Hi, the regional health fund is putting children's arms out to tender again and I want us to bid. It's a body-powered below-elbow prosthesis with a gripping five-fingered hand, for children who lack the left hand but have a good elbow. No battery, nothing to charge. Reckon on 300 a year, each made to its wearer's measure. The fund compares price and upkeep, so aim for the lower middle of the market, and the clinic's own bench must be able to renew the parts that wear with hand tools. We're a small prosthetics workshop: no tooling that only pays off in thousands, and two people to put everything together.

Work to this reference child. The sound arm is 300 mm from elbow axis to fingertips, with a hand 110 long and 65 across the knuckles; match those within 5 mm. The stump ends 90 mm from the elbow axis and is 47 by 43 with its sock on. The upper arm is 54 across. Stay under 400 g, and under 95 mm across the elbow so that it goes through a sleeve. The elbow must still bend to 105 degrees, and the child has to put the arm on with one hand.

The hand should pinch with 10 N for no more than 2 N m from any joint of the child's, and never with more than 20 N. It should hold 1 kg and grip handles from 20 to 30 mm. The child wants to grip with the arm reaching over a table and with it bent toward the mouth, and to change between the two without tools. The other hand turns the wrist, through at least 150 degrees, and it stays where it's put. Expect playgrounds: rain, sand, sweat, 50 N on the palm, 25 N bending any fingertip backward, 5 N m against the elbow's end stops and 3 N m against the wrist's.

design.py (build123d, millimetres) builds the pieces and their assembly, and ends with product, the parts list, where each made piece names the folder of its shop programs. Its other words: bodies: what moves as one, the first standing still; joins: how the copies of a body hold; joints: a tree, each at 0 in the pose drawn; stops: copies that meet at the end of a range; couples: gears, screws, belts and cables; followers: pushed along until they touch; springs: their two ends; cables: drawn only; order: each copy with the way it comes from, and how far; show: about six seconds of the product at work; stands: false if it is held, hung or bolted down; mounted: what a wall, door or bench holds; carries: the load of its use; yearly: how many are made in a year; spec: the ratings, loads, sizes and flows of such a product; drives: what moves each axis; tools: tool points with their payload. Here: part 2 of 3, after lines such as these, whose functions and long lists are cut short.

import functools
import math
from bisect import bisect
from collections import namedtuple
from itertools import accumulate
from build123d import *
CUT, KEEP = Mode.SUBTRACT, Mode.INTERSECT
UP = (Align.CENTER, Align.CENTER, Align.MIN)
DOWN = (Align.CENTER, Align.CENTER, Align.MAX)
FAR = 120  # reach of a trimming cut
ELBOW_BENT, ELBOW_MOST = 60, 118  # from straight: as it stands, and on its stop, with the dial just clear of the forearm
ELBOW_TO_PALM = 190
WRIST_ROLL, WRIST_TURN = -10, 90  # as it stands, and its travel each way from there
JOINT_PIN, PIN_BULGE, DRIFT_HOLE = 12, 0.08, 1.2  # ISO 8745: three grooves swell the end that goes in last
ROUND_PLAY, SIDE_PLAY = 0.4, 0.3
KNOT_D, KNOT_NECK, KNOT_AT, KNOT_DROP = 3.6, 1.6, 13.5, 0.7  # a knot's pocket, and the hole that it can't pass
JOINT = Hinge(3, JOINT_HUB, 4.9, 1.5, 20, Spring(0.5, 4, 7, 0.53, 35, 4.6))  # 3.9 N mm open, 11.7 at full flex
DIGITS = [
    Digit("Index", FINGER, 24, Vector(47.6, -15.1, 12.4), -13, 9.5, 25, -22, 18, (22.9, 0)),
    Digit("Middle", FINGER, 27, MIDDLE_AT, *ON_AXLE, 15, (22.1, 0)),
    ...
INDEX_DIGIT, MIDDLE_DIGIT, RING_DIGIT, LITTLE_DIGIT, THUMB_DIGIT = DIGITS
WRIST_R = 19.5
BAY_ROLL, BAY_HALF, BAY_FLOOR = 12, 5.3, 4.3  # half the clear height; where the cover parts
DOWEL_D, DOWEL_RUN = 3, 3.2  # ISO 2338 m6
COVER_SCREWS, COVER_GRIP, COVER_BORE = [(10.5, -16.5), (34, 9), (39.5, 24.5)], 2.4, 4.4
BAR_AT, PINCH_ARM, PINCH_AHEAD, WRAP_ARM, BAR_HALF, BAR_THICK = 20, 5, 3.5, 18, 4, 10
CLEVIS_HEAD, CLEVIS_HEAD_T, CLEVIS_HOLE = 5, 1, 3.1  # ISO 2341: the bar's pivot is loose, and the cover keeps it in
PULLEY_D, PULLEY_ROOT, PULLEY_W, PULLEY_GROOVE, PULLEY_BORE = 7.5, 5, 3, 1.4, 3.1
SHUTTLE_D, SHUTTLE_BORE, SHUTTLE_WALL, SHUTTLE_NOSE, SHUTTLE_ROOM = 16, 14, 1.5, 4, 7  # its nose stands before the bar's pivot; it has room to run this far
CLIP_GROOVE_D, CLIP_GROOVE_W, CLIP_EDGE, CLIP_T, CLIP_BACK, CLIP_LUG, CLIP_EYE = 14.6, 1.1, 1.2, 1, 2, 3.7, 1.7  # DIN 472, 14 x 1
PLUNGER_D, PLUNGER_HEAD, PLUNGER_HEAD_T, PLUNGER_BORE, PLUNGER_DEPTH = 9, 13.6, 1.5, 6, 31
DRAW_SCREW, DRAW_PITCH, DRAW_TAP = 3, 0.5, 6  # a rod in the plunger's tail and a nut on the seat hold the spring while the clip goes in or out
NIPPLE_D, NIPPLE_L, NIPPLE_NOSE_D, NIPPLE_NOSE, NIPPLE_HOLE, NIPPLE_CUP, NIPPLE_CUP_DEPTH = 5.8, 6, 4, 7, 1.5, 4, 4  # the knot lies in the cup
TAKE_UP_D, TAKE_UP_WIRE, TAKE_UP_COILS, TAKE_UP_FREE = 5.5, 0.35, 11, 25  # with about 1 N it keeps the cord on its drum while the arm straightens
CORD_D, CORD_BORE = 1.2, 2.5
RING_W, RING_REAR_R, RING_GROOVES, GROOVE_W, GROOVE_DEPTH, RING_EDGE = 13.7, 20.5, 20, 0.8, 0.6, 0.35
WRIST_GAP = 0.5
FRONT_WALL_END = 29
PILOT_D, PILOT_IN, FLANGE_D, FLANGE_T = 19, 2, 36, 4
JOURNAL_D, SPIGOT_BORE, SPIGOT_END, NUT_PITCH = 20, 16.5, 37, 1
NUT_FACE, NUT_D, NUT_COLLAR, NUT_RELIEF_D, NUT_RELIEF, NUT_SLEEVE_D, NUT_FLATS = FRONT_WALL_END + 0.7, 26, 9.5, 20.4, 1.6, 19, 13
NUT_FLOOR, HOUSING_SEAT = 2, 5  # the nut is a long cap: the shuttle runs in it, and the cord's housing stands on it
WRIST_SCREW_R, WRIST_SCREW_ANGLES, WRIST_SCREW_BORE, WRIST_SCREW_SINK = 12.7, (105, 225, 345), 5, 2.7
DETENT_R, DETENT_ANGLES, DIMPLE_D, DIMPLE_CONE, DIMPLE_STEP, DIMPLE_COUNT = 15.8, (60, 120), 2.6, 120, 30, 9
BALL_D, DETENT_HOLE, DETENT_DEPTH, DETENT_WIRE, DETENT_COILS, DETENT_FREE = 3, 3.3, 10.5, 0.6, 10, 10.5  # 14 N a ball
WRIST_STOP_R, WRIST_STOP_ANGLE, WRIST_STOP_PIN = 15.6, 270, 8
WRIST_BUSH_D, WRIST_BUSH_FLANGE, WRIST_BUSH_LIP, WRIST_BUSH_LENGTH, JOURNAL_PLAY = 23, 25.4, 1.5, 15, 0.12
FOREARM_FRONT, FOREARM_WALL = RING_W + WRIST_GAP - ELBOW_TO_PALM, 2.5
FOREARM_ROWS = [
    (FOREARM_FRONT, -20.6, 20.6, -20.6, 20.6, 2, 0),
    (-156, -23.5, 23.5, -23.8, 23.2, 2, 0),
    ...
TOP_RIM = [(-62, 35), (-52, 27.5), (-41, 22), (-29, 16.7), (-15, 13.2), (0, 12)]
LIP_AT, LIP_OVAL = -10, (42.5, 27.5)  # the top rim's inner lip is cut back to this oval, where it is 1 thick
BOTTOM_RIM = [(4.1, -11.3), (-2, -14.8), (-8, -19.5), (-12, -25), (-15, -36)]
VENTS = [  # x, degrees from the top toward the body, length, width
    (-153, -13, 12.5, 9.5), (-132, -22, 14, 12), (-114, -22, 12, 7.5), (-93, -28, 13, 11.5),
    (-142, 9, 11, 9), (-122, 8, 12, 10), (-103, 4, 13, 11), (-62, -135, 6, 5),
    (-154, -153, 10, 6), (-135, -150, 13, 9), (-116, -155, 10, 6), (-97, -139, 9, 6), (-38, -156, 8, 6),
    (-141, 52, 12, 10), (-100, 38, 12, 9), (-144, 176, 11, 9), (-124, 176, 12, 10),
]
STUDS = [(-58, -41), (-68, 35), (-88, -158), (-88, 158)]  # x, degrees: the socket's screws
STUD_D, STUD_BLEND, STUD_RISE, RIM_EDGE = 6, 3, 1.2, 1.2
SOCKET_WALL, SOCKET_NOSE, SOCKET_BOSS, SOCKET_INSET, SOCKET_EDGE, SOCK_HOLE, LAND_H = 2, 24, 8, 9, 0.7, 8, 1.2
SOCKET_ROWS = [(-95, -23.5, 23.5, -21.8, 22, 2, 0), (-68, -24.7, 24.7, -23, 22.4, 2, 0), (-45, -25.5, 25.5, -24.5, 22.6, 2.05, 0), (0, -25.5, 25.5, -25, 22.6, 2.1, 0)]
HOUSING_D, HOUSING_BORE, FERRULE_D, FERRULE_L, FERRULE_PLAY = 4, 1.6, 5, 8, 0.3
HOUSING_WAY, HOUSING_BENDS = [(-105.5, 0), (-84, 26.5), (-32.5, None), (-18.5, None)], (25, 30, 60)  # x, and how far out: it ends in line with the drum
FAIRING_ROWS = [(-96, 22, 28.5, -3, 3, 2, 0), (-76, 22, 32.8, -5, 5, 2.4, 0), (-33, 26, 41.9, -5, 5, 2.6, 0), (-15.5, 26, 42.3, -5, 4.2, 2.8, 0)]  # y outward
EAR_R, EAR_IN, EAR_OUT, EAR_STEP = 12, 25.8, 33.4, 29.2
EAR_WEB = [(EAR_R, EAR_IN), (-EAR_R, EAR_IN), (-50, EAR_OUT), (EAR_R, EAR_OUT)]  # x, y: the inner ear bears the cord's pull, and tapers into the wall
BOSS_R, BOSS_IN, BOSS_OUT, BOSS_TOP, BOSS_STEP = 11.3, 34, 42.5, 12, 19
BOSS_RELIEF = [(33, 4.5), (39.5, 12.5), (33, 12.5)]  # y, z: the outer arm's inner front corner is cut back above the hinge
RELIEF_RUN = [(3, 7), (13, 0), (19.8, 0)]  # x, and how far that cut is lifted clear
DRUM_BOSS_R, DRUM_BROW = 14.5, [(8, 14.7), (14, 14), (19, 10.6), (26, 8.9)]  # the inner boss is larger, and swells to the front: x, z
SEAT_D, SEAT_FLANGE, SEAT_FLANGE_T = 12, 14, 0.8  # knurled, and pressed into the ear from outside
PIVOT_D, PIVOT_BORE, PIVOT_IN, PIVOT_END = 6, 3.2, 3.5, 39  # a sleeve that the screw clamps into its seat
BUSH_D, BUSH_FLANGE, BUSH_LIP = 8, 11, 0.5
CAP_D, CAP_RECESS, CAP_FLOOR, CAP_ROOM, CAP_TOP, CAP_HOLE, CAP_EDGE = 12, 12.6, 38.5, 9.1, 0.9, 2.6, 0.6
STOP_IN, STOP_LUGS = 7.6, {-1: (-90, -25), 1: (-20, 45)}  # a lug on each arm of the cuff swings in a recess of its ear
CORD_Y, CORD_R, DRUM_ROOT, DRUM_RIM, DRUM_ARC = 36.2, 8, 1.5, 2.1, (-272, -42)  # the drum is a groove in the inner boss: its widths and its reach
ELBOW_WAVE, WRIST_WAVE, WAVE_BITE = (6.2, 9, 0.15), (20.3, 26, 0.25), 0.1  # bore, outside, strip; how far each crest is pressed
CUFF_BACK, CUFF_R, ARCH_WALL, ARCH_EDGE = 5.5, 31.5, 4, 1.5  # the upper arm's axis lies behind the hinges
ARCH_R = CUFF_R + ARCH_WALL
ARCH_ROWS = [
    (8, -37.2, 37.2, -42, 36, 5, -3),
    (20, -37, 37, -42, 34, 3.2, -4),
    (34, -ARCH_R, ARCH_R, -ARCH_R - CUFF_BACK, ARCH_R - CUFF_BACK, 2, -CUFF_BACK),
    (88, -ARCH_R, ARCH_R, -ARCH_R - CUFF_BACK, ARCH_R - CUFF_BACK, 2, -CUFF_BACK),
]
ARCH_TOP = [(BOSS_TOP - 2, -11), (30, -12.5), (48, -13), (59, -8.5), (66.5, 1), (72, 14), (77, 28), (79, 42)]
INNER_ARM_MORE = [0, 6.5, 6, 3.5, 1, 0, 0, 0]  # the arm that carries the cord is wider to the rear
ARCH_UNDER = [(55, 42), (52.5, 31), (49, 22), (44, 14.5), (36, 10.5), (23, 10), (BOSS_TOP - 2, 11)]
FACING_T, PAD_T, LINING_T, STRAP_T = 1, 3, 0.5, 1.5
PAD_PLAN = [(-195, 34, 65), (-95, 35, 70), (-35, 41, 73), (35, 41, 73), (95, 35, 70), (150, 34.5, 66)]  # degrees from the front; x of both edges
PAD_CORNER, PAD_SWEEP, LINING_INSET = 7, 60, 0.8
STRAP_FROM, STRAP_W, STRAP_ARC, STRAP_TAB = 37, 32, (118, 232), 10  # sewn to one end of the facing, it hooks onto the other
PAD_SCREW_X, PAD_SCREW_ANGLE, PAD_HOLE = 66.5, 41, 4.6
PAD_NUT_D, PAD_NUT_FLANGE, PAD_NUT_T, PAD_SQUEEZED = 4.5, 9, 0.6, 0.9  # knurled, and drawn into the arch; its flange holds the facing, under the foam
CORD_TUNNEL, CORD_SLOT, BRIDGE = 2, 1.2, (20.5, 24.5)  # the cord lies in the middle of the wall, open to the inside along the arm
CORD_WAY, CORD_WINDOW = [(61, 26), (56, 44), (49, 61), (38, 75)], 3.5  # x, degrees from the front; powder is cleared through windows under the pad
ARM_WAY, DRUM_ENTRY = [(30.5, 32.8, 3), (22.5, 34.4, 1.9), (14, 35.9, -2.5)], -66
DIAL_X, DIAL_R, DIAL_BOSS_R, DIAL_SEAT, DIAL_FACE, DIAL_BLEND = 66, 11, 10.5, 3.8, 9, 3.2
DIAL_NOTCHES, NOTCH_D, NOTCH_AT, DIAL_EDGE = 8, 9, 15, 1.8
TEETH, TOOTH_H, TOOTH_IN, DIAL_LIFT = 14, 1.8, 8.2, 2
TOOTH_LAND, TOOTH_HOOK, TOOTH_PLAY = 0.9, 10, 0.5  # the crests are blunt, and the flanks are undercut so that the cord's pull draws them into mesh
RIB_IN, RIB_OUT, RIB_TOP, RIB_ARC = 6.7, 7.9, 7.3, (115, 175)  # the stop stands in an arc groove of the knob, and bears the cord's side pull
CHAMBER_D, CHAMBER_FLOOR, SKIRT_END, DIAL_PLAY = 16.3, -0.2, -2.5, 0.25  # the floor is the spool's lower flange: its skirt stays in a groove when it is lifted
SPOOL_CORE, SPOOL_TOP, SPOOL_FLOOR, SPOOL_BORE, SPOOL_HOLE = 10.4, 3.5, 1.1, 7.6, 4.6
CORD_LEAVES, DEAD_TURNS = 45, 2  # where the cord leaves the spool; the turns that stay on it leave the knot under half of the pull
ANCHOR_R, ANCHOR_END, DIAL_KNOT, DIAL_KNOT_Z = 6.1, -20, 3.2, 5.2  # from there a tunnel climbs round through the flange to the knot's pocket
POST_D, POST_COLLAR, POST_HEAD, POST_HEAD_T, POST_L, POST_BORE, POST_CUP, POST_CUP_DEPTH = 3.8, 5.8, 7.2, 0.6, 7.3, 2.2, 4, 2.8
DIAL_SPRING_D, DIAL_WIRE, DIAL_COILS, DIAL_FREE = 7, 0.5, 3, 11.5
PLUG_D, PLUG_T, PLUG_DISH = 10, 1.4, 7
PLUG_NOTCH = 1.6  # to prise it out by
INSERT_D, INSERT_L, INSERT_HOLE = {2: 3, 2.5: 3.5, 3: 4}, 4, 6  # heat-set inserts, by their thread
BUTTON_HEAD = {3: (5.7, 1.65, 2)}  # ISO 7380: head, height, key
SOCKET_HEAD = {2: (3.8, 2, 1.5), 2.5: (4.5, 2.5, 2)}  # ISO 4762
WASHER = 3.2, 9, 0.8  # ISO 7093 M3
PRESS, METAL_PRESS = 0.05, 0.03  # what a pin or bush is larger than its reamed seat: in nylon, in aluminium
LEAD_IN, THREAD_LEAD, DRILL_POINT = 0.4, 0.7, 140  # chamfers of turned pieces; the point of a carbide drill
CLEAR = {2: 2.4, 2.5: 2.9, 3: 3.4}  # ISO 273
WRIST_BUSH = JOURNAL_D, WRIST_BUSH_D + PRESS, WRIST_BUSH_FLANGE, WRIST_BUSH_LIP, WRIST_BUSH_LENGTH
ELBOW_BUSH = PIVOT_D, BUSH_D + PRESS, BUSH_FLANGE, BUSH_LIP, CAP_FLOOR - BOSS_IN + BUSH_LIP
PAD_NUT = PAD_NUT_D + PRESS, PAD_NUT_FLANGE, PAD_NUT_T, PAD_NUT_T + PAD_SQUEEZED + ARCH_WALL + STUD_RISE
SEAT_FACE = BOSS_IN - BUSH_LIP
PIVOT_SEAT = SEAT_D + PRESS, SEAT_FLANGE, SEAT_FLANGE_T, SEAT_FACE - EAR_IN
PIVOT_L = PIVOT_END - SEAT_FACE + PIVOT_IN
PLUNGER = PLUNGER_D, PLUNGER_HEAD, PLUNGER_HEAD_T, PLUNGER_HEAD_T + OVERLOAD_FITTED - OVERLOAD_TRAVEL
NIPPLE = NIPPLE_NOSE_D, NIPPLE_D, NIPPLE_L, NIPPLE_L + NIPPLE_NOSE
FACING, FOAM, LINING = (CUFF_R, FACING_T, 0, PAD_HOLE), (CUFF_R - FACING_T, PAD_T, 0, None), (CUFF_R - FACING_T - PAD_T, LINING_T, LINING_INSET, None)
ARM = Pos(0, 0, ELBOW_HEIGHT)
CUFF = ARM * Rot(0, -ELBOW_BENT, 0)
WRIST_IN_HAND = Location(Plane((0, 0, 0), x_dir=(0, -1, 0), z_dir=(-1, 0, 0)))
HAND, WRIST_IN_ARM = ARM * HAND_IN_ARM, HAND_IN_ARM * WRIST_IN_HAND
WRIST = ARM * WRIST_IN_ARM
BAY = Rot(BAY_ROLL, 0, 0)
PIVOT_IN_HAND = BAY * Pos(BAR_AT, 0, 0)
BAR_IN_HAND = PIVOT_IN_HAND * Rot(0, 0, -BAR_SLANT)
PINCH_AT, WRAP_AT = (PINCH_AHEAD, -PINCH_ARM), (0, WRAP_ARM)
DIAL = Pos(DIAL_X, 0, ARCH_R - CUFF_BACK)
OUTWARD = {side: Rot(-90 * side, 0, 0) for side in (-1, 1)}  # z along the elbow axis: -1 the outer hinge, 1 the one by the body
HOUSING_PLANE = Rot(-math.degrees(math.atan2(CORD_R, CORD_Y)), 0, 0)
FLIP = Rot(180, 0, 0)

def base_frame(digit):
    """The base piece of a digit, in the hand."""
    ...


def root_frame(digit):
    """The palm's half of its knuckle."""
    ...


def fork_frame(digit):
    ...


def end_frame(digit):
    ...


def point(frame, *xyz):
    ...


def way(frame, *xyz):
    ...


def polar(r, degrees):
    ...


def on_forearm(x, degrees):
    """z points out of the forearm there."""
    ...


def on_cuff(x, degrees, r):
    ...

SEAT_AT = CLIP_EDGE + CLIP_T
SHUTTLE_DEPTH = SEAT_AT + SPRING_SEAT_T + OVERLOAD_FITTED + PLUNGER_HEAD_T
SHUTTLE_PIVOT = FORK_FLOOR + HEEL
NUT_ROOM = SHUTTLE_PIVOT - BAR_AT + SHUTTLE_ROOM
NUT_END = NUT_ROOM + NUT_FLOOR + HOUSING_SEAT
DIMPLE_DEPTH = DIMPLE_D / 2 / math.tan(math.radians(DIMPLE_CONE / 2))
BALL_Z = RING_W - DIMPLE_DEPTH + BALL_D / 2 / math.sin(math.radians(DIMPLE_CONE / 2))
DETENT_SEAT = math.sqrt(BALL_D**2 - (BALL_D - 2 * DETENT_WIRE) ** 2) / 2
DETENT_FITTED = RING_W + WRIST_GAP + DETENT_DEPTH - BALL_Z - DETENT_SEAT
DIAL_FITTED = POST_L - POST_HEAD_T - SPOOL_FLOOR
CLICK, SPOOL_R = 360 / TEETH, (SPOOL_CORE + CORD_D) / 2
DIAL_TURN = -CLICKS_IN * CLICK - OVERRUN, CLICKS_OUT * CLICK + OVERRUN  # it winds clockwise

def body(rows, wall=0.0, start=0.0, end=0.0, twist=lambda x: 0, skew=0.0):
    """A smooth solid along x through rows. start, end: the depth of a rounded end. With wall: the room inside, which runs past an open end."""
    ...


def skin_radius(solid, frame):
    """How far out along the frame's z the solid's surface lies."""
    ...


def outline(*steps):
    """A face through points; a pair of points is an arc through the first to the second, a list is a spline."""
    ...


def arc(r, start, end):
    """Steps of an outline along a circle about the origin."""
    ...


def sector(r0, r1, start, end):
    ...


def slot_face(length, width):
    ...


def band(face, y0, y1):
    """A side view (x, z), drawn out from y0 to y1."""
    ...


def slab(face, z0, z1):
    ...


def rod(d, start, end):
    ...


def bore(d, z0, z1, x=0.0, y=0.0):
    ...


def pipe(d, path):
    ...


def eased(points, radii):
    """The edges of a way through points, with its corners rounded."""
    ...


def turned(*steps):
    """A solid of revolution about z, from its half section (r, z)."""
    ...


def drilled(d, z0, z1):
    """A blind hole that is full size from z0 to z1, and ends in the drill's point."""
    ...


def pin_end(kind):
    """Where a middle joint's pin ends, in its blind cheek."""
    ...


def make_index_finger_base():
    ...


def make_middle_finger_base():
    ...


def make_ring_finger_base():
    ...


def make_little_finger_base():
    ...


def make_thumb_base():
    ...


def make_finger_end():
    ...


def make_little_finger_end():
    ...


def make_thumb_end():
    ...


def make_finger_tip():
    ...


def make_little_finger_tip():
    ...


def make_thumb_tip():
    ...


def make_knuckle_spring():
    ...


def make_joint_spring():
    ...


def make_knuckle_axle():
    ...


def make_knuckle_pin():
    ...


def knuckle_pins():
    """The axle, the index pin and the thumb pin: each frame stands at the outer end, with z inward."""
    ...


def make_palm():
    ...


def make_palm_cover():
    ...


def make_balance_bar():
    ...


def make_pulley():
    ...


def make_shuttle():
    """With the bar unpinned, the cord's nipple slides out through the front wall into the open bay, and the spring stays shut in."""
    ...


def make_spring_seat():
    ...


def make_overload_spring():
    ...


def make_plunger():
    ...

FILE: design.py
def make_take_up_spring():
    return ring(TAKE_UP_D - 2 * TAKE_UP_WIRE, TAKE_UP_D, NIPPLE_NOSE)


def make_cord_nipple():
    with BuildPart() as part:
        add(flanged_bush(NIPPLE_HOLE, *NIPPLE))
        add(drilled(NIPPLE_CUP, 0, NIPPLE_CUP_DEPTH), mode=CUT)
    return part.part


# ---- Wrist
def make_wrist_ring():
    flank = lambda inset: ((WRIST_R + 0.2 - inset, RING_W / 2), (RING_REAR_R - inset, RING_W - RING_EDGE))
    groove = outline((25, -1), (WRIST_R - GROOVE_DEPTH, -1), (WRIST_R - GROOVE_DEPTH, RING_EDGE), flank(GROOVE_DEPTH), (RING_REAR_R - GROOVE_DEPTH, 20), (25, 20))
    with BuildPart() as part:
        add(turned((0, 0), (WRIST_R - RING_EDGE, 0), (WRIST_R, RING_EDGE), flank(0), (RING_REAR_R - RING_EDGE, RING_W), (0, RING_W)))
        with PolarLocations(0, RING_GROOVES):
            add(band(groove, -GROOVE_W / 2, GROOVE_W / 2), mode=CUT)
        add([bore(PILOT_D + 0.2, -1, RING_W), bore(FLANGE_D + 0.3, RING_W - FLANGE_T, 20)], mode=CUT)
        add([bore(CLEAR[2.5], -1, RING_W, *polar(WRIST_SCREW_R, a)) for a in WRIST_SCREW_ANGLES], mode=CUT)
    return part.part


def dimple_angles():
    return [90 + (k - DIMPLE_COUNT // 2) * DIMPLE_STEP for k in range(DIMPLE_COUNT)]


def spigot_profiles():
    """(r, z) from each end to the flange: the side with the thread, and the side with the pilot."""
    journal, pilot = (JOURNAL_D - JOURNAL_PLAY) / 2, PILOT_D / 2
    return ([(journal - THREAD_LEAD, SPIGOT_END), (journal, SPIGOT_END - THREAD_LEAD), (journal, RING_W), (FLANGE_D / 2, RING_W)],
            [(pilot - LEAD_IN, -PILOT_IN), (pilot, LEAD_IN - PILOT_IN), (pilot, RING_W - FLANGE_T), (FLANGE_D / 2, RING_W - FLANGE_T)])


def make_wrist_spigot():
    rear, front = spigot_profiles()
    with BuildPart() as part:
        add(turned((SPIGOT_BORE / 2, SPIGOT_END), *rear, *front[::-1], (SPIGOT_BORE / 2, -PILOT_IN)))
        with Locations(*[(*polar(WRIST_SCREW_R, a), RING_W) for a in WRIST_SCREW_ANGLES]):
            CounterBoreHole(CLEAR[2.5] / 2, WRIST_SCREW_BORE / 2, WRIST_SCREW_SINK, FLANGE_T + 1)
        with Locations(*[(*polar(DETENT_R, a), RING_W) for a in dimple_angles()]):
            Cone(0, DIMPLE_D / 2, DIMPLE_DEPTH, align=DOWN, mode=CUT)
        add(bore(DOWEL_D - METAL_PRESS, 0, RING_W + 1, *polar(WRIST_STOP_R, WRIST_STOP_ANGLE)), mode=CUT)
    return part.part


def nut_profile():
    """(r, z) from its closed end to its collar."""
    corner, sleeve, collar = NUT_FLATS / math.sqrt(3), NUT_SLEEVE_D / 2, NUT_FACE + NUT_COLLAR
    return [(corner - LEAD_IN, NUT_END), (corner, NUT_END - LEAD_IN), (corner, NUT_END - HOUSING_SEAT), (sleeve, NUT_END - HOUSING_SEAT), (sleeve, collar), (NUT_D / 2, collar)]


def make_wrist_nut():
    """It seats on the spigot's end, so the wave washer keeps its gap."""
    with BuildPart() as part:
        add(turned((0, NUT_END), *nut_profile(), (NUT_D / 2, NUT_FACE), (0, NUT_FACE)))
        with BuildSketch(Plane.XY.offset(NUT_END)):
            Circle(NUT_D / 2)
            RegularPolygon(NUT_FLATS / 2, 6, major_radius=False, mode=CUT)
        extrude(amount=-HOUSING_SEAT, mode=CUT)
        add([bore(JOURNAL_D, NUT_FACE, SPIGOT_END), bore(NUT_RELIEF_D, SPIGOT_END - NUT_RELIEF, SPIGOT_END)], mode=CUT)  # M20 x 1
        add([bore(SPIGOT_BORE, NUT_FACE, NUT_ROOM), bore(CORD_BORE, NUT_FACE, NUT_END), bore(FERRULE_D + FERRULE_PLAY, NUT_END - HOUSING_SEAT, NUT_END)], mode=CUT)
    return part.part


def flanged_profile(d, flange, lip, length):
    """(r, z) from the chamfered end of a shank to the rim of its flange."""
    return [(d / 2 - LEAD_IN, length), (d / 2, length - LEAD_IN), (d / 2, lip), (flange / 2, lip), (flange / 2, 0)]


def flanged_bush(inside, *sizes):
    with BuildPart() as part:
        add(turned((0, sizes[-1]), *flanged_profile(*sizes), (0, 0)))
        Hole(inside / 2)
    return part.part


def make_wrist_bush():
    return flanged_bush(*WRIST_BUSH)


def make_detent_spring():
    return ring(BALL_D - 2 * DETENT_WIRE, BALL_D, DETENT_FITTED)


# ---- Forearm
@functools.cache
def forearm_skin(wall=0.0):
    return body(FOREARM_ROWS, wall)


@functools.cache
def stud_seats():
    """For each socket screw: its frame, and the radii of the shell's outside and of the land inside."""
    return [(frame := on_forearm(*stud), skin_radius(forearm_skin(), frame), skin_radius(forearm_skin(FOREARM_WALL), frame) - LAND_H) for stud in STUDS]


def with_mounds(skin, mounds, blend):
    """A skin with bosses that flow into it."""
    whole = skin + mounds
    return whole.solid().fillet(blend, new_edges(skin, *mounds, combined=whole))


def stud_mound(r):
    return turned((0, r - 2), (STUD_D / 2 + 3.2, r - 2), (STUD_D / 2, r + STUD_RISE), (0, r + STUD_RISE))


def rim_waste(shift=0.0):
    """Room for the crook of the elbow above and its point below."""
    ear = (polar(EAR_R, 10), BOTTOM_RIM[0])
    return Pos(-shift, 0, 0) * band(outline(TOP_RIM[0], TOP_RIM[1:], ear, BOTTOM_RIM[1:], (40, -40), (40, 40)), -40, 40)


@functools.cache
def housing_path():
    """From its seat in the wrist nut to its seat before the drum, in its own plane."""
    corners = [Vector(x, math.hypot(CORD_Y, CORD_R) if r is None else r) for x, r in HOUSING_WAY]
    return eased([Vector(NUT_END - HOUSING_SEAT - ELBOW_TO_PALM, 0), *corners], HOUSING_BENDS)


def make_forearm_shell():
    face, seat = RING_W + WRIST_GAP, housing_path()[-1] @ 1
    stop_end, stop_half = WRIST_TURN + math.degrees(math.asin(DOWEL_D / 2 / WRIST_STOP_R)), DOWEL_D / 2 + SIDE_PLAY
    stop_groove = sector(WRIST_STOP_R - stop_half, WRIST_STOP_R + stop_half, WRIST_STOP_ANGLE - stop_end, WRIST_STOP_ANGLE + stop_end)
    skin = with_mounds(forearm_skin(), [frame * stud_mound(r) for frame, r, _ in stud_seats()], STUD_BLEND)
    with BuildPart() as room:
        add(forearm_skin(FOREARM_WALL))
        add(Pos(LIP_AT, 0) * slab(Face(Wire([Edge.make_ellipse(*LIP_OVAL)])), 0, FAR))
        add(WRIST_IN_ARM * bore(80, 0, FRONT_WALL_END), mode=CUT)
        add([OUTWARD[side] * bore(2 * EAR_R - 0.4, EAR_IN, 40) for side in (-1, 1)], mode=CUT)
        add(slab(outline(*EAR_WEB), -FAR, FAR), mode=CUT)
        add([frame * bore(SOCKET_BOSS, r, 40) for frame, _, r in stud_seats()], mode=CUT)
    with BuildPart() as part:
        add(skin)
        add(waste := rim_waste(), mode=CUT)
        fillet(new_edges(skin, waste, combined=part.part), RIM_EDGE)
        add([OUTWARD[side] * bore(2 * EAR_R - 1, EAR_IN, EAR_OUT) for side in (-1, 1)])
        add(HOUSING_PLANE * body(FAIRING_ROWS))
        add(room.part, mode=CUT)
        add([on_forearm(x, a) * slab(Face(Wire([Edge.make_ellipse(length / 2, width / 2)])), 10, 40) for x, a, length, width in VENTS], mode=CUT)
        add([frame * bore(CLEAR[3], 20, 40) for frame, _, _ in stud_seats()], mode=CUT)
        with Locations(WRIST_IN_ARM):
            add([bore(WRIST_BUSH_D, 0, FRONT_WALL_END + 1), bore(WRIST_BUSH_FLANGE + 0.4, 0, RING_W + 0.05 + WRIST_BUSH_LIP)], mode=CUT)
            add([bore(DETENT_HOLE, 0, face + DETENT_DEPTH, *polar(DETENT_R, a)) for a in DETENT_ANGLES], mode=CUT)
            add(slab(stop_groove, 0, RING_W - FLANGE_T + WRIST_STOP_PIN + 0.5), mode=CUT)
        add(OUTWARD[1] * bore(SEAT_D, -40, 40), mode=CUT)
        for side, (first, last) in STOP_LUGS.items():
            add(band(sector(STOP_IN - SIDE_PLAY, EAR_R + 1, first, last + ELBOW_MOST), side * EAR_STEP, side * 40), mode=CUT)
            add(OUTWARD[side] * bore(2 * STOP_IN, SEAT_FACE - SEAT_FLANGE_T, 40), mode=CUT)
        with Locations(HOUSING_PLANE):
            add([pipe(FERRULE_D + 2 * FERRULE_PLAY, Wire(housing_path()[2:])), rod(CORD_BORE, seat - Vector(1, 0, 0), seat + Vector(5, 0, 0))], mode=CUT)
    return part.part


def make_stump_socket():
    with BuildPart() as part:
        add(body(SOCKET_ROWS, start=SOCKET_NOSE))
        for frame, _, r in stud_seats():
            add(frame * turned((0, 5), (SOCKET_BOSS / 2 + 1, 5), (SOCKET_BOSS / 2, r), (0, r)))
        add(body(SOCKET_ROWS, SOCKET_WALL, start=SOCKET_NOSE), mode=CUT)
        whole, waste = part.part, rim_waste(2) + Solid.make_box(40, 80, 80, Plane((-SOCKET_INSET, -40, -40)))
        add(waste, mode=CUT)
        fillet(new_edges(whole, waste, combined=part.part), SOCKET_EDGE)
        add([frame * bore(INSERT_D[3], r - INSERT_L - 0.3, 40) for frame, _, r in stud_seats()], mode=CUT)
        add(rod(SOCK_HOLE, (SOCKET_ROWS[0][0] - 1, 0, 0), (SOCKET_ROWS[0][0] + 5, 0, 0)), mode=CUT)  # lets the air out, and the sock be drawn through
    return part.part


def cord_housing():
    path = Wire(housing_path())
    with BuildPart() as part:
        add(pipe(HOUSING_D, path))
        add([rod(FERRULE_D, path @ end, path @ end + path % end * FERRULE_L * inward) for end, inward in ((0, 1), (1, -1))])
        add(pipe(HOUSING_BORE, path), mode=CUT)
    return part.part


# ---- Elbow
def make_pivot_seat():
    with BuildPart() as part:
        add(flanged_bush(3, *PIVOT_SEAT))  # M3
        add(bore(PIVOT_D, 0, PIVOT_IN), mode=CUT)
    return part.part


def pivot_profile():
    """(r, z) from the chamfered end that goes in first."""
    r, edge = (PIVOT_D - JOURNAL_PLAY) / 2, LEAD_IN / 2
    return [(r - edge, PIVOT_L), (r, PIVOT_L - edge), (r, 0)]


def make_pivot_sleeve():
    with BuildPart() as part:
        add(turned((0, PIVOT_L), *pivot_profile(), (0, 0)))
        Hole(PIVOT_BORE / 2)
    return part.part


def make_elbow_bush():
    return flanged_bush(*ELBOW_BUSH)


def make_hinge_cap():
    """Glued over the washer, it comes off with the screw, whose key passes through it."""
    height = BOSS_OUT - PIVOT_END
    with BuildPart() as part:
        Cylinder(CAP_D / 2, height, align=UP)
        chamfer(part.edges().sort_by(Axis.Z)[-1], CAP_EDGE)
        Cylinder(CAP_ROOM / 2, height - CAP_TOP, align=UP, mode=CUT)
        Hole(CAP_HOLE / 2)
    return part.part


# ---- Cuff
def ratchet():
    """The ring of face teeth of the boss, on z = 0; the knob has the same, turned over. One flank stands on the x axis."""
    hook = TOOTH_H / 2 * math.tan(math.radians(TOOTH_HOOK))

    def gap(x):
        crest = (TOOTH_LAND - hook) / math.cos(math.radians(CLICK)) - x * math.tan(math.radians(CLICK))
        return Wire.make_polygon([(x, hook, 0), (x, -hook, TOOTH_H), (x, crest, TOOTH_H), (x, hook - TOOTH_LAND - TOOTH_PLAY, 0)])

    with BuildPart(mode=Mode.PRIVATE) as part:
        add(Pos(0, 0, -0.3) * ring(2 * TOOTH_IN, 2 * DIAL_BOSS_R - 0.2, TOOTH_H + 0.3))
        with PolarLocations(0, TEETH):
            add(Solid.make_loft([gap(TOOTH_IN - 1), gap(DIAL_R)], ruled=True), mode=CUT)
    return part.part


def on_drum(degrees):
    """The cord in its groove, by its angle from the cuff's x."""
    x, z = polar(CORD_R, degrees)
    return Vector(x, CORD_Y, z)


def on_spool(turns):
    """The cord on the spool, so many turns on from where it leaves."""
    return Vector(*polar(SPOOL_R, CORD_LEAVES - 360 * turns), CHAMBER_FLOOR + (turns + 0.5) * (CORD_D + 0.02))


def anchor_way():
    """From the last dead turn up through the flange to the knot."""
    low = on_spool(DEAD_TURNS).Z - 0.3
    return [Vector(*polar(ANCHOR_R, CORD_LEAVES + (ANCHOR_END - CORD_LEAVES) * t), low + (DIAL_KNOT_Z - low) * t) for t in (0, 0.5, 1.05)]


def dial_cord():
    """From the spool, round the arch and down the inner arm to the drum."""
    return [point(DIAL, on_spool(0)), point(DIAL, 1, 7.2, -0.6), point(DIAL, -1.8, 9.9, -2.9),
            *[on_cuff(x, a, CUFF_R + ARCH_WALL / 2).position for x, a in CORD_WAY], *map(Vector, ARM_WAY), on_drum(DRUM_ENTRY)]


def cord_windows():
    """Where the tunnel opens to the inside: holes under the pad, and a slot each side of the bridge on the arm."""
    way_down = Edge.make_spline(dial_cord())
    at = lambda x: min((way_down @ (k / 400) for k in range(200, 401)), key=lambda p: abs(p.X - x))
    holes = [on_cuff(x, a, CUFF_R) * bore(CORD_WINDOW, -1, ARCH_WALL / 2 + 0.3) for x, a in CORD_WAY[:-1]]
    for start, end in ((at(CORD_WAY[-1][0]), at(BRIDGE[1])), (at(BRIDGE[0]), at(BOSS_TOP))):
        holes.append(Location(Plane((start + end) / 2, x_dir=end - start, z_dir=(end - start).cross(Vector(0, 0, 1)))) * slab(slot_face((end - start).length, CORD_SLOT), -4, 0))
    return holes


def hinge_boss(r, *brow):
    """The end of an arm, on the side of +y. brow: steps of its front edge."""
    step = outline((-20, BOSS_IN), (-20, BOSS_OUT), (BOSS_TOP - 2, BOSS_OUT), ((BOSS_TOP, BOSS_OUT - 0.4), (BOSS_TOP + 1.7, BOSS_OUT - 1.5)),
                   ((BOSS_STEP, BOSS_IN + 3.2), (BOSS_STEP + 6, BOSS_IN + 0.8)), (BOSS_STEP + 6, BOSS_IN))
    side, front = band(outline((BOSS_STEP + 7, -BOSS_R + 0.5), *arc(r, 270, 90), *brow), 0, 50), slab(step, -20, 20)
    with BuildPart(mode=Mode.PRIVATE) as part:
        add(side)
        add(front, mode=KEEP)
        fillet([e for e in new_edges(side, front, combined=part.part) if e.center().Y > BOSS_IN + 2], 1)
    return part.part

def make_cuff_arch():
    side_view = lambda top, y: Plane.XZ.offset(-y) * outline(top[0], top[1:], ARCH_UNDER[0], ARCH_UNDER[1:]).outer_wire()
    keep = Solid.make_loft([side_view(ARCH_TOP, -38), side_view([(x, z - more) for (x, z), more in zip(ARCH_TOP, INNER_ARM_MORE)], 38)], ruled=True)
    relief = Solid.make_loft([Pos(x, 0, lift) * (Plane.YZ * outline(*BOSS_RELIEF).outer_wire()) for x, lift in RELIEF_RUN], ruled=True)
    root, rim = CORD_R - CORD_D / 2, DRUM_BOSS_R + 0.5
    groove = outline((root, CORD_Y - DRUM_ROOT / 2), (rim, CORD_Y - DRUM_RIM / 2), (rim, CORD_Y + DRUM_RIM / 2), (root, CORD_Y + DRUM_ROOT / 2))
    skin = with_mounds(body(ARCH_ROWS), [DIAL * bore(2 * DIAL_BOSS_R, -5, DIAL_SEAT)], DIAL_BLEND)
    outer, inner, teeth = hinge_boss(BOSS_R, (BOSS_STEP + 7, BOSS_R - 2.4)).mirror(Plane.XZ), hinge_boss(DRUM_BOSS_R, DRUM_BROW), ratchet()
    with BuildPart() as part:
        add(skin := with_mounds(skin, [on_cuff(PAD_SCREW_X, side * PAD_SCREW_ANGLE, 0) * stud_mound(ARCH_R) for side in (-1, 1)], STUD_BLEND))
        add(keep, mode=KEEP)
        fillet([e for e in new_edges(skin, keep, combined=part.part) if e.center().X > BOSS_TOP], ARCH_EDGE)
        add([outer, inner])
        add(DIAL * Pos(0, 0, DIAL_SEAT) * teeth)
        add(body(ARCH_ROWS, ARCH_WALL), mode=CUT)
        Box(2 * BOSS_STEP + 2, 2 * BOSS_IN, 60, mode=CUT)  # room for the forearm's ears
        add(relief.mirror(Plane.XZ), mode=CUT)
        for side, lug in STOP_LUGS.items():
            add([OUTWARD[side] * bore(BUSH_D, 20, 50), OUTWARD[side] * bore(CAP_RECESS, CAP_FLOOR, 50)], mode=CUT)
            add(on_cuff(PAD_SCREW_X, side * PAD_SCREW_ANGLE, 0) * bore(PAD_NUT_D, 20, 40), mode=CUT)
            add(band(sector(STOP_IN, BOSS_R - 0.1, *lug), side * (BOSS_IN + 0.5), side * (EAR_STEP + SIDE_PLAY)))
        add(Rot(0, -DRUM_ARC[1], 0) * Solid.revolve(groove, DRUM_ARC[1] - DRUM_ARC[0], Axis.Y), mode=CUT)
        with Locations(DIAL):
            hub, seat, floor = SPOOL_BORE / 2 - SIDE_PLAY, SPOOL_CORE / 2 + DIAL_PLAY, SKIRT_END - DIAL_PLAY
            add(turned((0, 0), (hub, 0), (hub, floor), (seat, floor), (seat, CHAMBER_FLOOR), (CHAMBER_D / 2, CHAMBER_FLOOR), (CHAMBER_D / 2, 10), (0, 10)), mode=CUT)
            add(bore(INSERT_D[2], -6, 2), mode=CUT)
            add([slab(sector(RIB_IN, RIB_OUT, *RIB_ARC), CHAMBER_FLOOR, RIB_TOP), slab(sector(RIB_IN, CHAMBER_D / 2, *RIB_ARC), CHAMBER_FLOOR, DIAL_SEAT)])
        add([pipe(CORD_TUNNEL, Edge.make_spline(dial_cord())), *cord_windows()], mode=CUT)
    return part.part


def make_dial_knob():
    """Knob, ratchet and spool. The cord is knotted and its dead turns are laid on with the knob taken out."""
    under, core, flange, teeth = DIAL_SEAT + TOOTH_H + 0.05, SPOOL_CORE / 2, CHAMBER_D / 2 - DIAL_PLAY, ratchet()
    stop_groove = sector(RIB_IN - DIAL_PLAY, TOOTH_IN - 0.05, RIB_ARC[0] - DIAL_TURN[1], RIB_ARC[1] - DIAL_TURN[0])
    with BuildPart() as part:
        with Locations((0, 0, under)):
            Cylinder(DIAL_R, DIAL_FACE - under, align=UP)
        fillet(part.edges().sort_by(Axis.Z)[-1], DIAL_EDGE)
        with PolarLocations(NOTCH_AT, DIAL_NOTCHES):
            Hole(NOTCH_D / 2)
        add(Pos(0, 0, under) * Rot(0, 0, -0.3) * FLIP * teeth)
        add(turned((0, SKIRT_END), (core - SIDE_PLAY, SKIRT_END), (core, SKIRT_END + SIDE_PLAY), (core, SPOOL_TOP), (flange, SPOOL_TOP), (flange, under), (0, under)))
        add([bore(SPOOL_BORE, -5, DIAL_PLAY), bore(SPOOL_HOLE, 0, 20), bore(SPOOL_BORE, SPOOL_FLOOR, 20), bore(PLUG_D + 0.2, DIAL_FACE - PLUG_T, 20)], mode=CUT)
        add(slab(stop_groove, 0, RIB_TOP + SIDE_PLAY), mode=CUT)
        add(pipe(KNOT_NECK, Edge.make_three_point_arc(*anchor_way())), mode=CUT)
        pocket = Rot(0, 0, ANCHOR_END) * outline((ANCHOR_R - 1.35, 0), (ANCHOR_R - 1.35, -DIAL_KNOT), (ANCHOR_R + 1.35, -DIAL_KNOT), (flange + 0.2, 0))
        add(slab(pocket, SPOOL_TOP, DIAL_KNOT_Z + DIAL_KNOT / 2), mode=CUT)
    return part.part


def make_dial_plug():
    with BuildPart() as part:
        add(turned((0, 0), (PLUG_D / 2, 0), (PLUG_D / 2, PLUG_T), (PLUG_DISH / 2, PLUG_T), ((PLUG_DISH / 4, PLUG_T - 0.38), (0, PLUG_T - 0.5))))
        add(bore(PLUG_NOTCH, -1, 5, 0, PLUG_D / 2), mode=CUT)
    return part.part


def post_profile():
    """Shank, the collar that stops the lifted knob, and the head that seats the spring."""
    collar = POST_HEAD_T + DIAL_FITTED - DIAL_LIFT
    return [*flanged_profile(POST_D, POST_COLLAR, collar, POST_L)[:-1], (POST_COLLAR / 2, POST_HEAD_T), (POST_HEAD / 2, POST_HEAD_T), (POST_HEAD / 2, 0)]


def make_dial_post():
    with BuildPart() as part:
        add(turned((0, POST_L), *post_profile(), (0, 0)))
        Hole(POST_BORE / 2)
        add(bore(POST_CUP, 0, POST_CUP_DEPTH), mode=CUT)  # for the screw's head
    return part.part


def make_dial_spring():
    return ring(DIAL_SPRING_D - 2 * DIAL_WIRE, DIAL_SPRING_D, DIAL_FITTED)


def make_pad_nut():
    return flanged_bush(3, *PAD_NUT)  # M3


def pad_blank(r, inset=0.0):
    """A layer of the pad laid flat, as long as it is at radius r: x up the arm, y round it against the angles."""
    ends = {PAD_PLAN[0][0]: -inset, PAD_PLAN[-1][0]: inset}
    edge = lambda k, shift: [(row[k] + shift, ends.get(row[0], 0) - math.radians(row[0]) * r) for row in PAD_PLAN]
    with BuildSketch() as blank:
        Polygon(*edge(1, inset), *edge(2, -inset)[::-1], align=None)
        corners = blank.vertices().sort_by(Axis.Y)
        fillet(corners[2:-2], PAD_SWEEP)
        corners = blank.vertices().sort_by(Axis.Y)
        fillet([*corners[:2], *corners[-2:]], PAD_CORNER - inset)
    return blank.sketch.face()


def pad_layer(outside, thickness, inset, hole):
    """That blank, laid round the upper arm."""
    mid, gap = outside - thickness / 2, (PAD_PLAN[0][0] + PAD_PLAN[-1][0] + 360) / 2
    edge = lambda e, r: Edge.make_spline([on_cuff((p := e @ (k / 8)).X, -math.degrees(p.Y / mid), r).position for k in range(9)])
    knife = Shell([Face.make_surface_from_curves(edge(e, outside - thickness - 1), edge(e, outside + 1)) for e in pad_blank(mid, inset).outer_wire().edges()])
    axis = Plane((0, 0, -CUFF_BACK), x_dir=way(on_cuff(0, gap, 0), 0, 0, 1), z_dir=(1, 0, 0))
    tube = Solid.make_cylinder(outside, FAR, axis) - Solid.make_cylinder(outside - thickness, FAR, axis)
    with BuildPart() as part:
        add(min(tube.solid().split(knife, Keep.ALL), key=lambda s: s.volume))
        if hole:
            add([on_cuff(PAD_SCREW_X, side * PAD_SCREW_ANGLE, 0) * bore(hole, 20, 40) for side in (-1, 1)], mode=CUT)
    return part.part


def make_pad_facing():
    return pad_layer(*FACING)


def make_cuff_pad():
    return pad_layer(*FOAM)


def make_pad_lining():
    return pad_layer(*LINING)


def make_strap():
    start, end = (90 - a for a in STRAP_ARC)
    tab = Vector(polar(STRAP_TAB, end - 90))
    with BuildPart() as part:
        with BuildSketch(Plane.YZ.offset(STRAP_FROM)):
            with Locations((0, -CUFF_BACK)):
                add(outline(*arc(CUFF_R, start, end), *[tuple(Vector(polar(r, end)) + tab)[:2] for r in (CUFF_R, CUFF_R + STRAP_T)], *arc(CUFF_R + STRAP_T, end, start)))
        extrude(amount=STRAP_W, dir=(1, 0, 0))
    return part.part


# ---- Standard parts
def ring(inside, outside, height):
    with BuildPart() as part:
        Cylinder(outside / 2, height, align=UP)
        Hole(inside / 2)
    return part.part


def dowel(d, length):
    with BuildPart() as part:
        Cylinder(d / 2, length, align=UP)
        chamfer(part.edges().filter_by(GeomType.CIRCLE), d / 10)
    return part.part


def grooved_pin():
    r, end = JOINT.pin / 2, JOINT.pin / 10
    with BuildPart() as part:
        add(turned((0, 0), (r - end, 0), (r, end), (r, JOINT_PIN / 2), (r + PIN_BULGE / 2, JOINT_PIN - end), (r - end, JOINT_PIN), (0, JOINT_PIN)))
    return part.part


def clevis_pin():
    r, end = DOWEL_D / 2, DOWEL_D / 10
    with BuildPart() as part:
        add(turned((0, -SHUTTLE_D), (r - end, -SHUTTLE_D), (r, end - SHUTTLE_D), (r, 0), (CLEVIS_HEAD / 2, 0), (CLEVIS_HEAD / 2, CLEVIS_HEAD_T), (0, CLEVIS_HEAD_T)))
    return part.part


def circlip():
    """As it sits in its groove."""
    r, shift, lug = CLIP_GROOVE_D / 2, CLIP_BACK / 4, SHUTTLE_BORE / 2 - CLIP_LUG / 2
    with BuildPart() as part:
        with BuildSketch():
            Circle(r)
            with Locations((shift, 0)):
                Circle(r - CLIP_BACK + shift, mode=CUT)
            add(sector(1, r + 1, -28, 28), mode=CUT)
            with Locations(*[polar(lug + 0.15, side * 32) for side in (-1, 1)]):
                Circle(CLIP_LUG / 2 - 0.15)
                Circle(CLIP_EYE / 2, mode=CUT)
        extrude(amount=CLIP_T)
    return part.part


def insert(d):
    with BuildPart() as part:
        Cylinder(INSERT_D[d] / 2, INSERT_L, align=DOWN)
        Hole(d / 2)
    return part.part


def screw(d, length, button=False):
    head, height, key = (BUTTON_HEAD if button else SOCKET_HEAD)[d]
    crown = [(head / 2, 0.15 * height), ((0.38 * head, 0.68 * height), (0.21 * head, height))] if button else [(head / 2, height)]
    with BuildPart() as part:
        add(turned((0, -length), (0.38 * d, -length), (d / 2, 0.12 * d - length), (d / 2, 0), (head / 2, 0), *crown, (0, height)))
        with BuildSketch(Plane.XY.offset(height)):
            RegularPolygon(key / 2, 6, major_radius=False)
        extrude(amount=-0.6 * height, mode=CUT)
    return part.part


def wave_washer(inside, outside, strip, gap):
    """Three waves that bear on z = 0 and z = gap."""
    swing = (gap - strip) / 2 + WAVE_BITE
    rim = lambda r: Edge.make_spline([(*polar(r, a), (gap - strip) / 2 + swing * math.cos(math.radians(3 * a))) for a in range(0, 360, 15)], periodic=True)
    with BuildPart() as part:
        add(Solid.extrude(Face.make_surface_from_curves(rim(inside / 2), rim(outside / 2)), (0, 0, strip)))
    return part.part


def ball():
    with BuildPart() as part:
        Sphere(BALL_D / 2)
    return part.part


# ---- Places of the small parts
PIVOT, BAR = HAND * PIVOT_IN_HAND, HAND * BAR_IN_HAND
PINCH_PIN, PULLEY = BAR * Pos(PINCH_AT), BAR * Pos(WRAP_AT)
SHUTTLE = PIVOT * WRIST_IN_HAND * Pos(0, 0, SHUTTLE_PIVOT) * FLIP
PLUNGER_AT = SHUTTLE * Pos(0, 0, SHUTTLE_DEPTH) * FLIP
NIPPLE_AT = PLUNGER_AT * Pos(0, 0, PLUNGER_DEPTH - NIPPLE[-1])
HINGES = [CUFF * OUTWARD[side] for side in (-1, 1)]
WRIST_SCREWS = [WRIST * Pos(*polar(WRIST_SCREW_R, a), 0) for a in WRIST_SCREW_ANGLES]
DETENTS = [WRIST * Pos(*polar(DETENT_R, a), BALL_Z) for a in DETENT_ANGLES]
COVER_SEATS = [HAND * BAY * Pos(x, y, -BAY_FLOOR) * FLIP for x, y in COVER_SCREWS]
PAD_SEATS = [CUFF * on_cuff(PAD_SCREW_X, side * PAD_SCREW_ANGLE, 0) for side in (-1, 1)]


def middle_pin_frame(digit):
    return HAND * fork_frame(digit) * Pos(0, pin_end(digit.kind), 0) * Rot(-90 * digit.kind.entry, 0, 0)


if __name__ == "__main__":
    finger_end, finger_tip, knuckle_spring, joint_spring, knuckle_pin = make_finger_end(), make_finger_tip(), make_knuckle_spring(), make_joint_spring(), make_knuckle_pin()
    seat, sleeve, bush, cap, pad_nut, detent_spring = make_pivot_seat(), make_pivot_sleeve(), make_elbow_bush(), make_hinge_cap(), make_pad_nut(), make_detent_spring()
    axle, *base_pins = [HAND * pin.frame for pin in knuckle_pins()]
    assembly = Compound(children=[
        CUFF * make_cuff_arch(),  # Cuff arch-1
        CUFF * make_pad_facing(),  # Pad facing-1
        CUFF * make_cuff_pad(),  # Cuff pad-1
        CUFF * make_pad_lining(),  # Pad lining-1
        CUFF * make_strap(),  # Strap-1
        *[place * Pos(0, 0, CUFF_R - PAD_SQUEEZED - PAD_NUT_T) * pad_nut for place in PAD_SEATS],  # Pad nut
        *[place * Pos(0, 0, ARCH_R + STUD_RISE) * screw(3, 6, button=True) for place in PAD_SEATS],  # Pad screw
        CUFF * DIAL * insert(2),  # Dial insert-1
        CUFF * DIAL * make_dial_knob(),  # Dial knob-1
        CUFF * DIAL * Pos(0, 0, SPOOL_FLOOR) * make_dial_spring(),  # Dial spring-1
        CUFF * DIAL * Pos(0, 0, POST_L) * FLIP * make_dial_post(),  # Dial post-1
        CUFF * DIAL * Pos(0, 0, POST_L - POST_CUP_DEPTH) * screw(2, 8),  # Dial screw-1
        CUFF * DIAL * Pos(0, 0, DIAL_FACE - PLUG_T) * make_dial_plug(),  # Dial plug-1
        *[hinge * Pos(0, 0, SEAT_FACE) * bush for hinge in HINGES],  # Elbow bush
        *[hinge * Pos(0, 0, PIVOT_END) * cap for hinge in HINGES],  # Hinge cap
        *[hinge * Pos(0, 0, SEAT_FACE) * FLIP * seat for hinge in HINGES],  # Pivot seat
        *[hinge * Pos(0, 0, PIVOT_END) * FLIP * sleeve for hinge in HINGES],  # Pivot sleeve
        *[hinge * Pos(0, 0, CAP_FLOOR) * wave_washer(*ELBOW_WAVE, PIVOT_END - CAP_FLOOR) for hinge in HINGES],  # Friction washer
        *[hinge * Pos(0, 0, PIVOT_END) * ring(*WASHER) for hinge in HINGES],  # Pivot washer
        *[hinge * Pos(0, 0, PIVOT_END + WASHER[2]) * screw(3, 14, button=True) for hinge in HINGES],  # Pivot screw
        ARM * make_forearm_shell(),  # Forearm shell-1
        ARM * make_stump_socket(),  # Stump socket-1
        *[ARM * frame * Pos(0, 0, r) * insert(3) for frame, _, r in stud_seats()],  # Socket insert
        *[ARM * frame * Pos(0, 0, r + STUD_RISE) * screw(3, 8, button=True) for frame, r, _ in stud_seats()],  # Socket screw
        ARM * HOUSING_PLANE * cord_housing(),  # Cord housing-1
        WRIST * Pos(0, 0, RING_W + 0.05) * make_wrist_bush(),  # Wrist bush-1
        *[place * ball() for place in DETENTS],  # Detent ball
        *[place * Pos(0, 0, DETENT_SEAT) * detent_spring for place in DETENTS],  # Detent spring
        WRIST * Pos(0, 0, FRONT_WALL_END) * wave_washer(*WRIST_WAVE, NUT_FACE - FRONT_WALL_END),  # Wave washer-1
        WRIST * make_wrist_nut(),  # Wrist nut-1
        WRIST * make_wrist_spigot(),  # Wrist spigot-1
        WRIST * Pos(*polar(WRIST_STOP_R, WRIST_STOP_ANGLE), RING_W - FLANGE_T) * dowel(DOWEL_D, WRIST_STOP_PIN),  # Wrist stop pin-1
        WRIST * make_wrist_ring(),  # Wrist ring-1
        *[place * Pos(0, 0, RING_W - WRIST_SCREW_SINK) * screw(2.5, 16) for place in WRIST_SCREWS],  # Wrist screw
        *[place * insert(2.5) for place in WRIST_SCREWS],  # Wrist insert
        SHUTTLE * make_shuttle(),  # Shuttle-1
        SHUTTLE * Pos(0, 0, CLIP_EDGE) * circlip(),  # Shuttle clip-1
        SHUTTLE * Pos(0, 0, SEAT_AT) * make_spring_seat(),  # Spring seat-1
        PLUNGER_AT * make_plunger(),  # Plunger-1
        PLUNGER_AT * Pos(0, 0, PLUNGER_HEAD_T) * make_overload_spring(),  # Overload spring-1
        NIPPLE_AT * make_cord_nipple(),  # Cord nipple-1
        NIPPLE_AT * Pos(0, 0, NIPPLE_L) * make_take_up_spring(),  # Take-up spring-1
        HAND * make_palm(),  # Palm-1
        HAND * make_palm_cover(),  # Palm cover-1
        *[place * insert(2) for place in COVER_SEATS],  # Cover insert
        *[place * Pos(0, 0, COVER_GRIP) * screw(2, 6) for place in COVER_SEATS],  # Cover screw
        BAR * make_balance_bar(),  # Balance bar-1
        PULLEY * Pos(0, 0, -PULLEY_W / 2) * make_pulley(),  # Pulley-1
        *[place * Pos(0, 0, -BAR_THICK / 2) * dowel(DOWEL_D, BAR_THICK) for place in (PINCH_PIN, PULLEY)],  # Tendon pin
        PIVOT * Pos(0, 0, -SHUTTLE_D / 2) * FLIP * clevis_pin(),  # Balancer pin-1
        axle * make_knuckle_axle(),  # Knuckle axle-1
        *[place * knuckle_pin for place in base_pins],  # Knuckle pin
        HAND * base_frame(INDEX_DIGIT) * make_index_finger_base(),  # Index finger base-1
        HAND * base_frame(MIDDLE_DIGIT) * make_middle_finger_base(),  # Middle finger base-1
        HAND * base_frame(RING_DIGIT) * make_ring_finger_base(),  # Ring finger base-1
        HAND * base_frame(LITTLE_DIGIT) * make_little_finger_base(),  # Little finger base-1
        HAND * base_frame(THUMB_DIGIT) * make_thumb_base(),  # Thumb base-1
        *[HAND * end_frame(d) * finger_end for d in DIGITS[:3]],  # Finger end
        HAND * end_frame(LITTLE_DIGIT) * make_little_finger_end(),  # Little finger end-1
        HAND * end_frame(THUMB_DIGIT) * make_thumb_end(),  # Thumb end-1
        *[HAND * end_frame(d) * finger_tip for d in DIGITS[:3]],  # Finger tip
        HAND * end_frame(LITTLE_DIGIT) * make_little_finger_tip(),  # Little finger tip-1
        HAND * end_frame(THUMB_DIGIT) * make_thumb_tip(),  # Thumb tip-1
        *[HAND * root_frame(d) * knuckle_spring for d in DIGITS],  # Knuckle spring
        *[HAND * fork_frame(d) * joint_spring for d in DIGITS],  # Joint spring
        *[middle_pin_frame(d) * grooved_pin() for d in DIGITS],  # Finger pin
    ])


# ---- The product
SKIN = "#c9a48e plastic"  # the prints are dyed after tumbling
PRINTED = ["Cuff arch", "Dial knob", "Dial plug", "Hinge cap", "Forearm shell", "Stump socket", "Wrist ring", "Palm", "Palm cover", "Balance bar",
           "Index finger base", "Middle finger base", "Ring finger base", "Little finger base", "Thumb base", "Finger end", "Little finger end", "Thumb end"]
MADE = {
    **{name: ("PA12", SKIN) for name in PRINTED},
    **{name: ("silicone", "#d8b5a3 rubber") for name in ("Finger tip", "Little finger tip", "Thumb tip")},
    **{name: ("stainless spring steel 301", "stainless steel") for name in ("Knuckle spring", "Joint spring")},  # springs are stress-relieved after coiling
    **{name: ("stainless steel 304", "stainless steel") for name in ("Detent spring", "Dial spring", "Take-up spring", "Knuckle axle", "Knuckle pin")},
    "Overload spring": ("spring steel", "zinc steel"),
    **{name: ("stainless steel 303", "stainless steel") for name in ("Pivot seat", "Pivot sleeve", "Dial post", "Pad nut")},
    **{name: ("acetal (POM)", "white plastic") for name in ("Elbow bush", "Wrist bush")},
    **{name: ("aluminium 6061-T6", "grey anodised aluminium") for name in ("Wrist spigot", "Shuttle")},  # dimples, journal and shuttle get silicone grease
    **{name: ("aluminium 6061-T6", "aluminium") for name in ("Wrist nut", "Plunger", "Spring seat")},
    **{name: ("brass C360", "brass") for name in ("Pulley", "Cord nipple")},
    "Pad facing": ("fabric", "white fabric"),  # nylon loop fabric: it carries the strap's pull to the arch
    "Cuff pad": ("foam", "white foam"),
    "Pad lining": ("fabric", "black fabric"),
    "Strap": ("fabric", "black fabric"),  # hook tape
}
STAINLESS = {  # the screws and the wrist nut go in with removable threadlocker
    "Pad screw": "ISO7380 M3x6", "Pivot screw": "ISO7380 M3x14", "Socket screw": "ISO7380 M3x8", "Dial screw": "ISO4762 M2x8", "Wrist screw": "ISO4762 M2.5x16",
    "Cover screw": "ISO4762 M2x6", "Detent ball": "BALL 3", "Finger pin": f"ISO 8745 grooved pin {JOINT.pin} x {JOINT_PIN}",
    **{name: f"ISO2338 {DOWEL_D}x{length}" for name, length in (("Wrist stop pin", WRIST_STOP_PIN), ("Tendon pin", BAR_THICK))},
    "Balancer pin": f"ISO 2341 A clevis pin {DOWEL_D} x {SHUTTLE_D}",
}
INSERTS = {"Dial insert": "INSERT M2x4", "Wrist insert": "INSERT M2.5x4", "Socket insert": "INSERT M3x4", "Cover insert": "INSERT M2x4"}

pieces = {name: {"folder": name.lower().replace(" ", "_").replace("-", "_"), "material": material, "finish": finish} for name, (material, finish) in MADE.items()}
pieces |= {name: {"bought": size, "finish": "stainless steel", "material": "stainless steel 304"} for name, size in STAINLESS.items()}
pieces |= {name: {"bought": size} for name, size in INSERTS.items()}
pieces["Pivot washer"] = {"bought": "ISO 7093 large washer M3, 3.2 x 9 x 0.8", "finish": "stainless steel", "material": "stainless steel 304", "grams": 0.35}
SPRUNG = {"finish": "stainless steel", "material": "stainless spring steel 301", "flexible": True}
pieces["Wave washer"] = {"bought": "wave spring washer 20.3 x 26 x 0.25, 40 N at 0.7", "grams": 0.4, **SPRUNG}
pieces["Friction washer"] = {"bought": "wave spring washer 6.2 x 9 x 0.15, 15 N at 0.5", "grams": 0.04, **SPRUNG}
pieces["Shuttle clip"] = {"bought": "DIN 472 circlip for a bore, 14 x 1", "grams": 0.45, **SPRUNG}
pieces["Cord housing"] = {"bought": "Bowden cable housing 4 mm, steel-wound and PTFE-lined, with two 5 mm ferrules", "finish": "black plastic", "grams": 5, "flexible": True}
for name, male, d, pitch, start, end in (
    ("Pivot seat", False, 3, 0.5, PIVOT_IN, PIVOT_SEAT[-1]), ("Pad nut", False, 3, 0.5, PAD_NUT[-1], 0),
    ("Plunger", False, DRAW_SCREW, DRAW_PITCH, PLUNGER[-1], PLUNGER[-1] - DRAW_TAP),
    ("Wrist spigot", True, JOURNAL_D, NUT_PITCH, SPIGOT_END, FRONT_WALL_END), ("Wrist nut", False, JOURNAL_D, NUT_PITCH, NUT_FACE, SPIGOT_END - NUT_RELIEF),
):
    pieces[name]["threads"] = [{"male": male, "d": d, "pitch": pitch, "from": [0, 0, start], "to": [0, 0, end]}]


def copies(name, count):
    return [f"{name}-{k + 1}" for k in range(count)]


def joint(name, kind, on, moves, frame, axis, travel=None, **more):
    return {"name": name, "type": kind, "on": on, "moves": moves, "at": list(frame.position), "axis": list(way(frame, *axis)), **({"range": travel} if travel else {}), **more}


def step(put, frame, direction, travel):
    return {"put": put if isinstance(put, list) else [put], "from": list(way(frame, *direction)), "travel": travel}


def coil(copy, frame, first, last):
    """first, last: the body that each end bears on, and its z in the frame."""
    return {"copy": copy, **{end: [name, list(point(frame, 0, 0, z))] for end, (name, z) in (("from", first), ("to", last))}}


def cord(d, *spots):
    """spots: (body, point) or (body, point, direction); without one, the cord heads from the point toward its neighbours."""
    points = [spot[1] for spot in spots]
    heading = lambda k: ((points[k] - points[k - 1]).normalized() if k else Vector()) + ((points[k + 1] - points[k]).normalized() if k + 1 < len(points) else Vector())
    through = [[name, list(p), list((given[0] if given else heading(k)).normalized())] for k, (name, p, *given) in enumerate(spots)]
    return {"d": d, "finish": "dark grey fabric", "through": through}


Parts = namedtuple("Parts", "base end tip pin inner outer")  # the copies of one digit; inner, outer: its springs
DIGIT_PARTS = [Parts(*names) for names in zip(
    ["Index finger base-1", "Middle finger base-1", "Ring finger base-1", "Little finger base-1", "Thumb base-1"],
    [*copies("Finger end", 3), "Little finger end-1", "Thumb end-1"], [*copies("Finger tip", 3), "Little finger tip-1", "Thumb tip-1"],
    copies("Finger pin", 5), copies("Knuckle spring", 5), copies("Joint spring", 5))]
KNUCKLE_PINS = ["Knuckle axle-1", *copies("Knuckle pin", 2)]
X, Y, Z = (1, 0, 0), (0, 1, 0), (0, 0, 1)
BACK_X, BACK_Y, BACK_Z = (-1, 0, 0), (0, -1, 0), (0, 0, -1)

bodies = {
    "forearm": ["Forearm shell-1", "Stump socket-1", "Cord housing-1", "Wrist bush-1", "Wave washer-1", *copies("Socket insert", 4), *copies("Socket screw", 4),
                *[c for name in ("Pivot seat", "Pivot sleeve", "Friction washer", "Pivot washer", "Pivot screw", "Hinge cap", "Detent spring") for c in copies(name, 2)]],
    "cuff": ["Cuff arch-1", "Pad facing-1", "Cuff pad-1", "Pad lining-1", "Strap-1", "Dial insert-1", "Dial post-1", "Dial screw-1", "Dial spring-1",
             *copies("Pad nut", 2), *copies("Pad screw", 2), *copies("Elbow bush", 2)],
    "dial": ["Dial knob-1", "Dial plug-1"],
    "ball 1": ["Detent ball-1"],
    "ball 2": ["Detent ball-2"],
    "hand": ["Palm-1", "Palm cover-1", "Wrist ring-1", "Wrist spigot-1", "Wrist nut-1", "Wrist stop pin-1", *KNUCKLE_PINS,
             *copies("Wrist screw", 3), *copies("Wrist insert", 3), *copies("Cover screw", 3), *copies("Cover insert", 3), *copies("Knuckle spring", 5)],
    "nipple": ["Cord nipple-1"],
    "plunger": ["Plunger-1", "Take-up spring-1"],
    "shuttle": ["Shuttle-1", "Shuttle clip-1", "Spring seat-1", "Overload spring-1", "Balancer pin-1"],
    "bar": ["Balance bar-1", *copies("Tendon pin", 2)],
    "pulley": ["Pulley-1"],
}
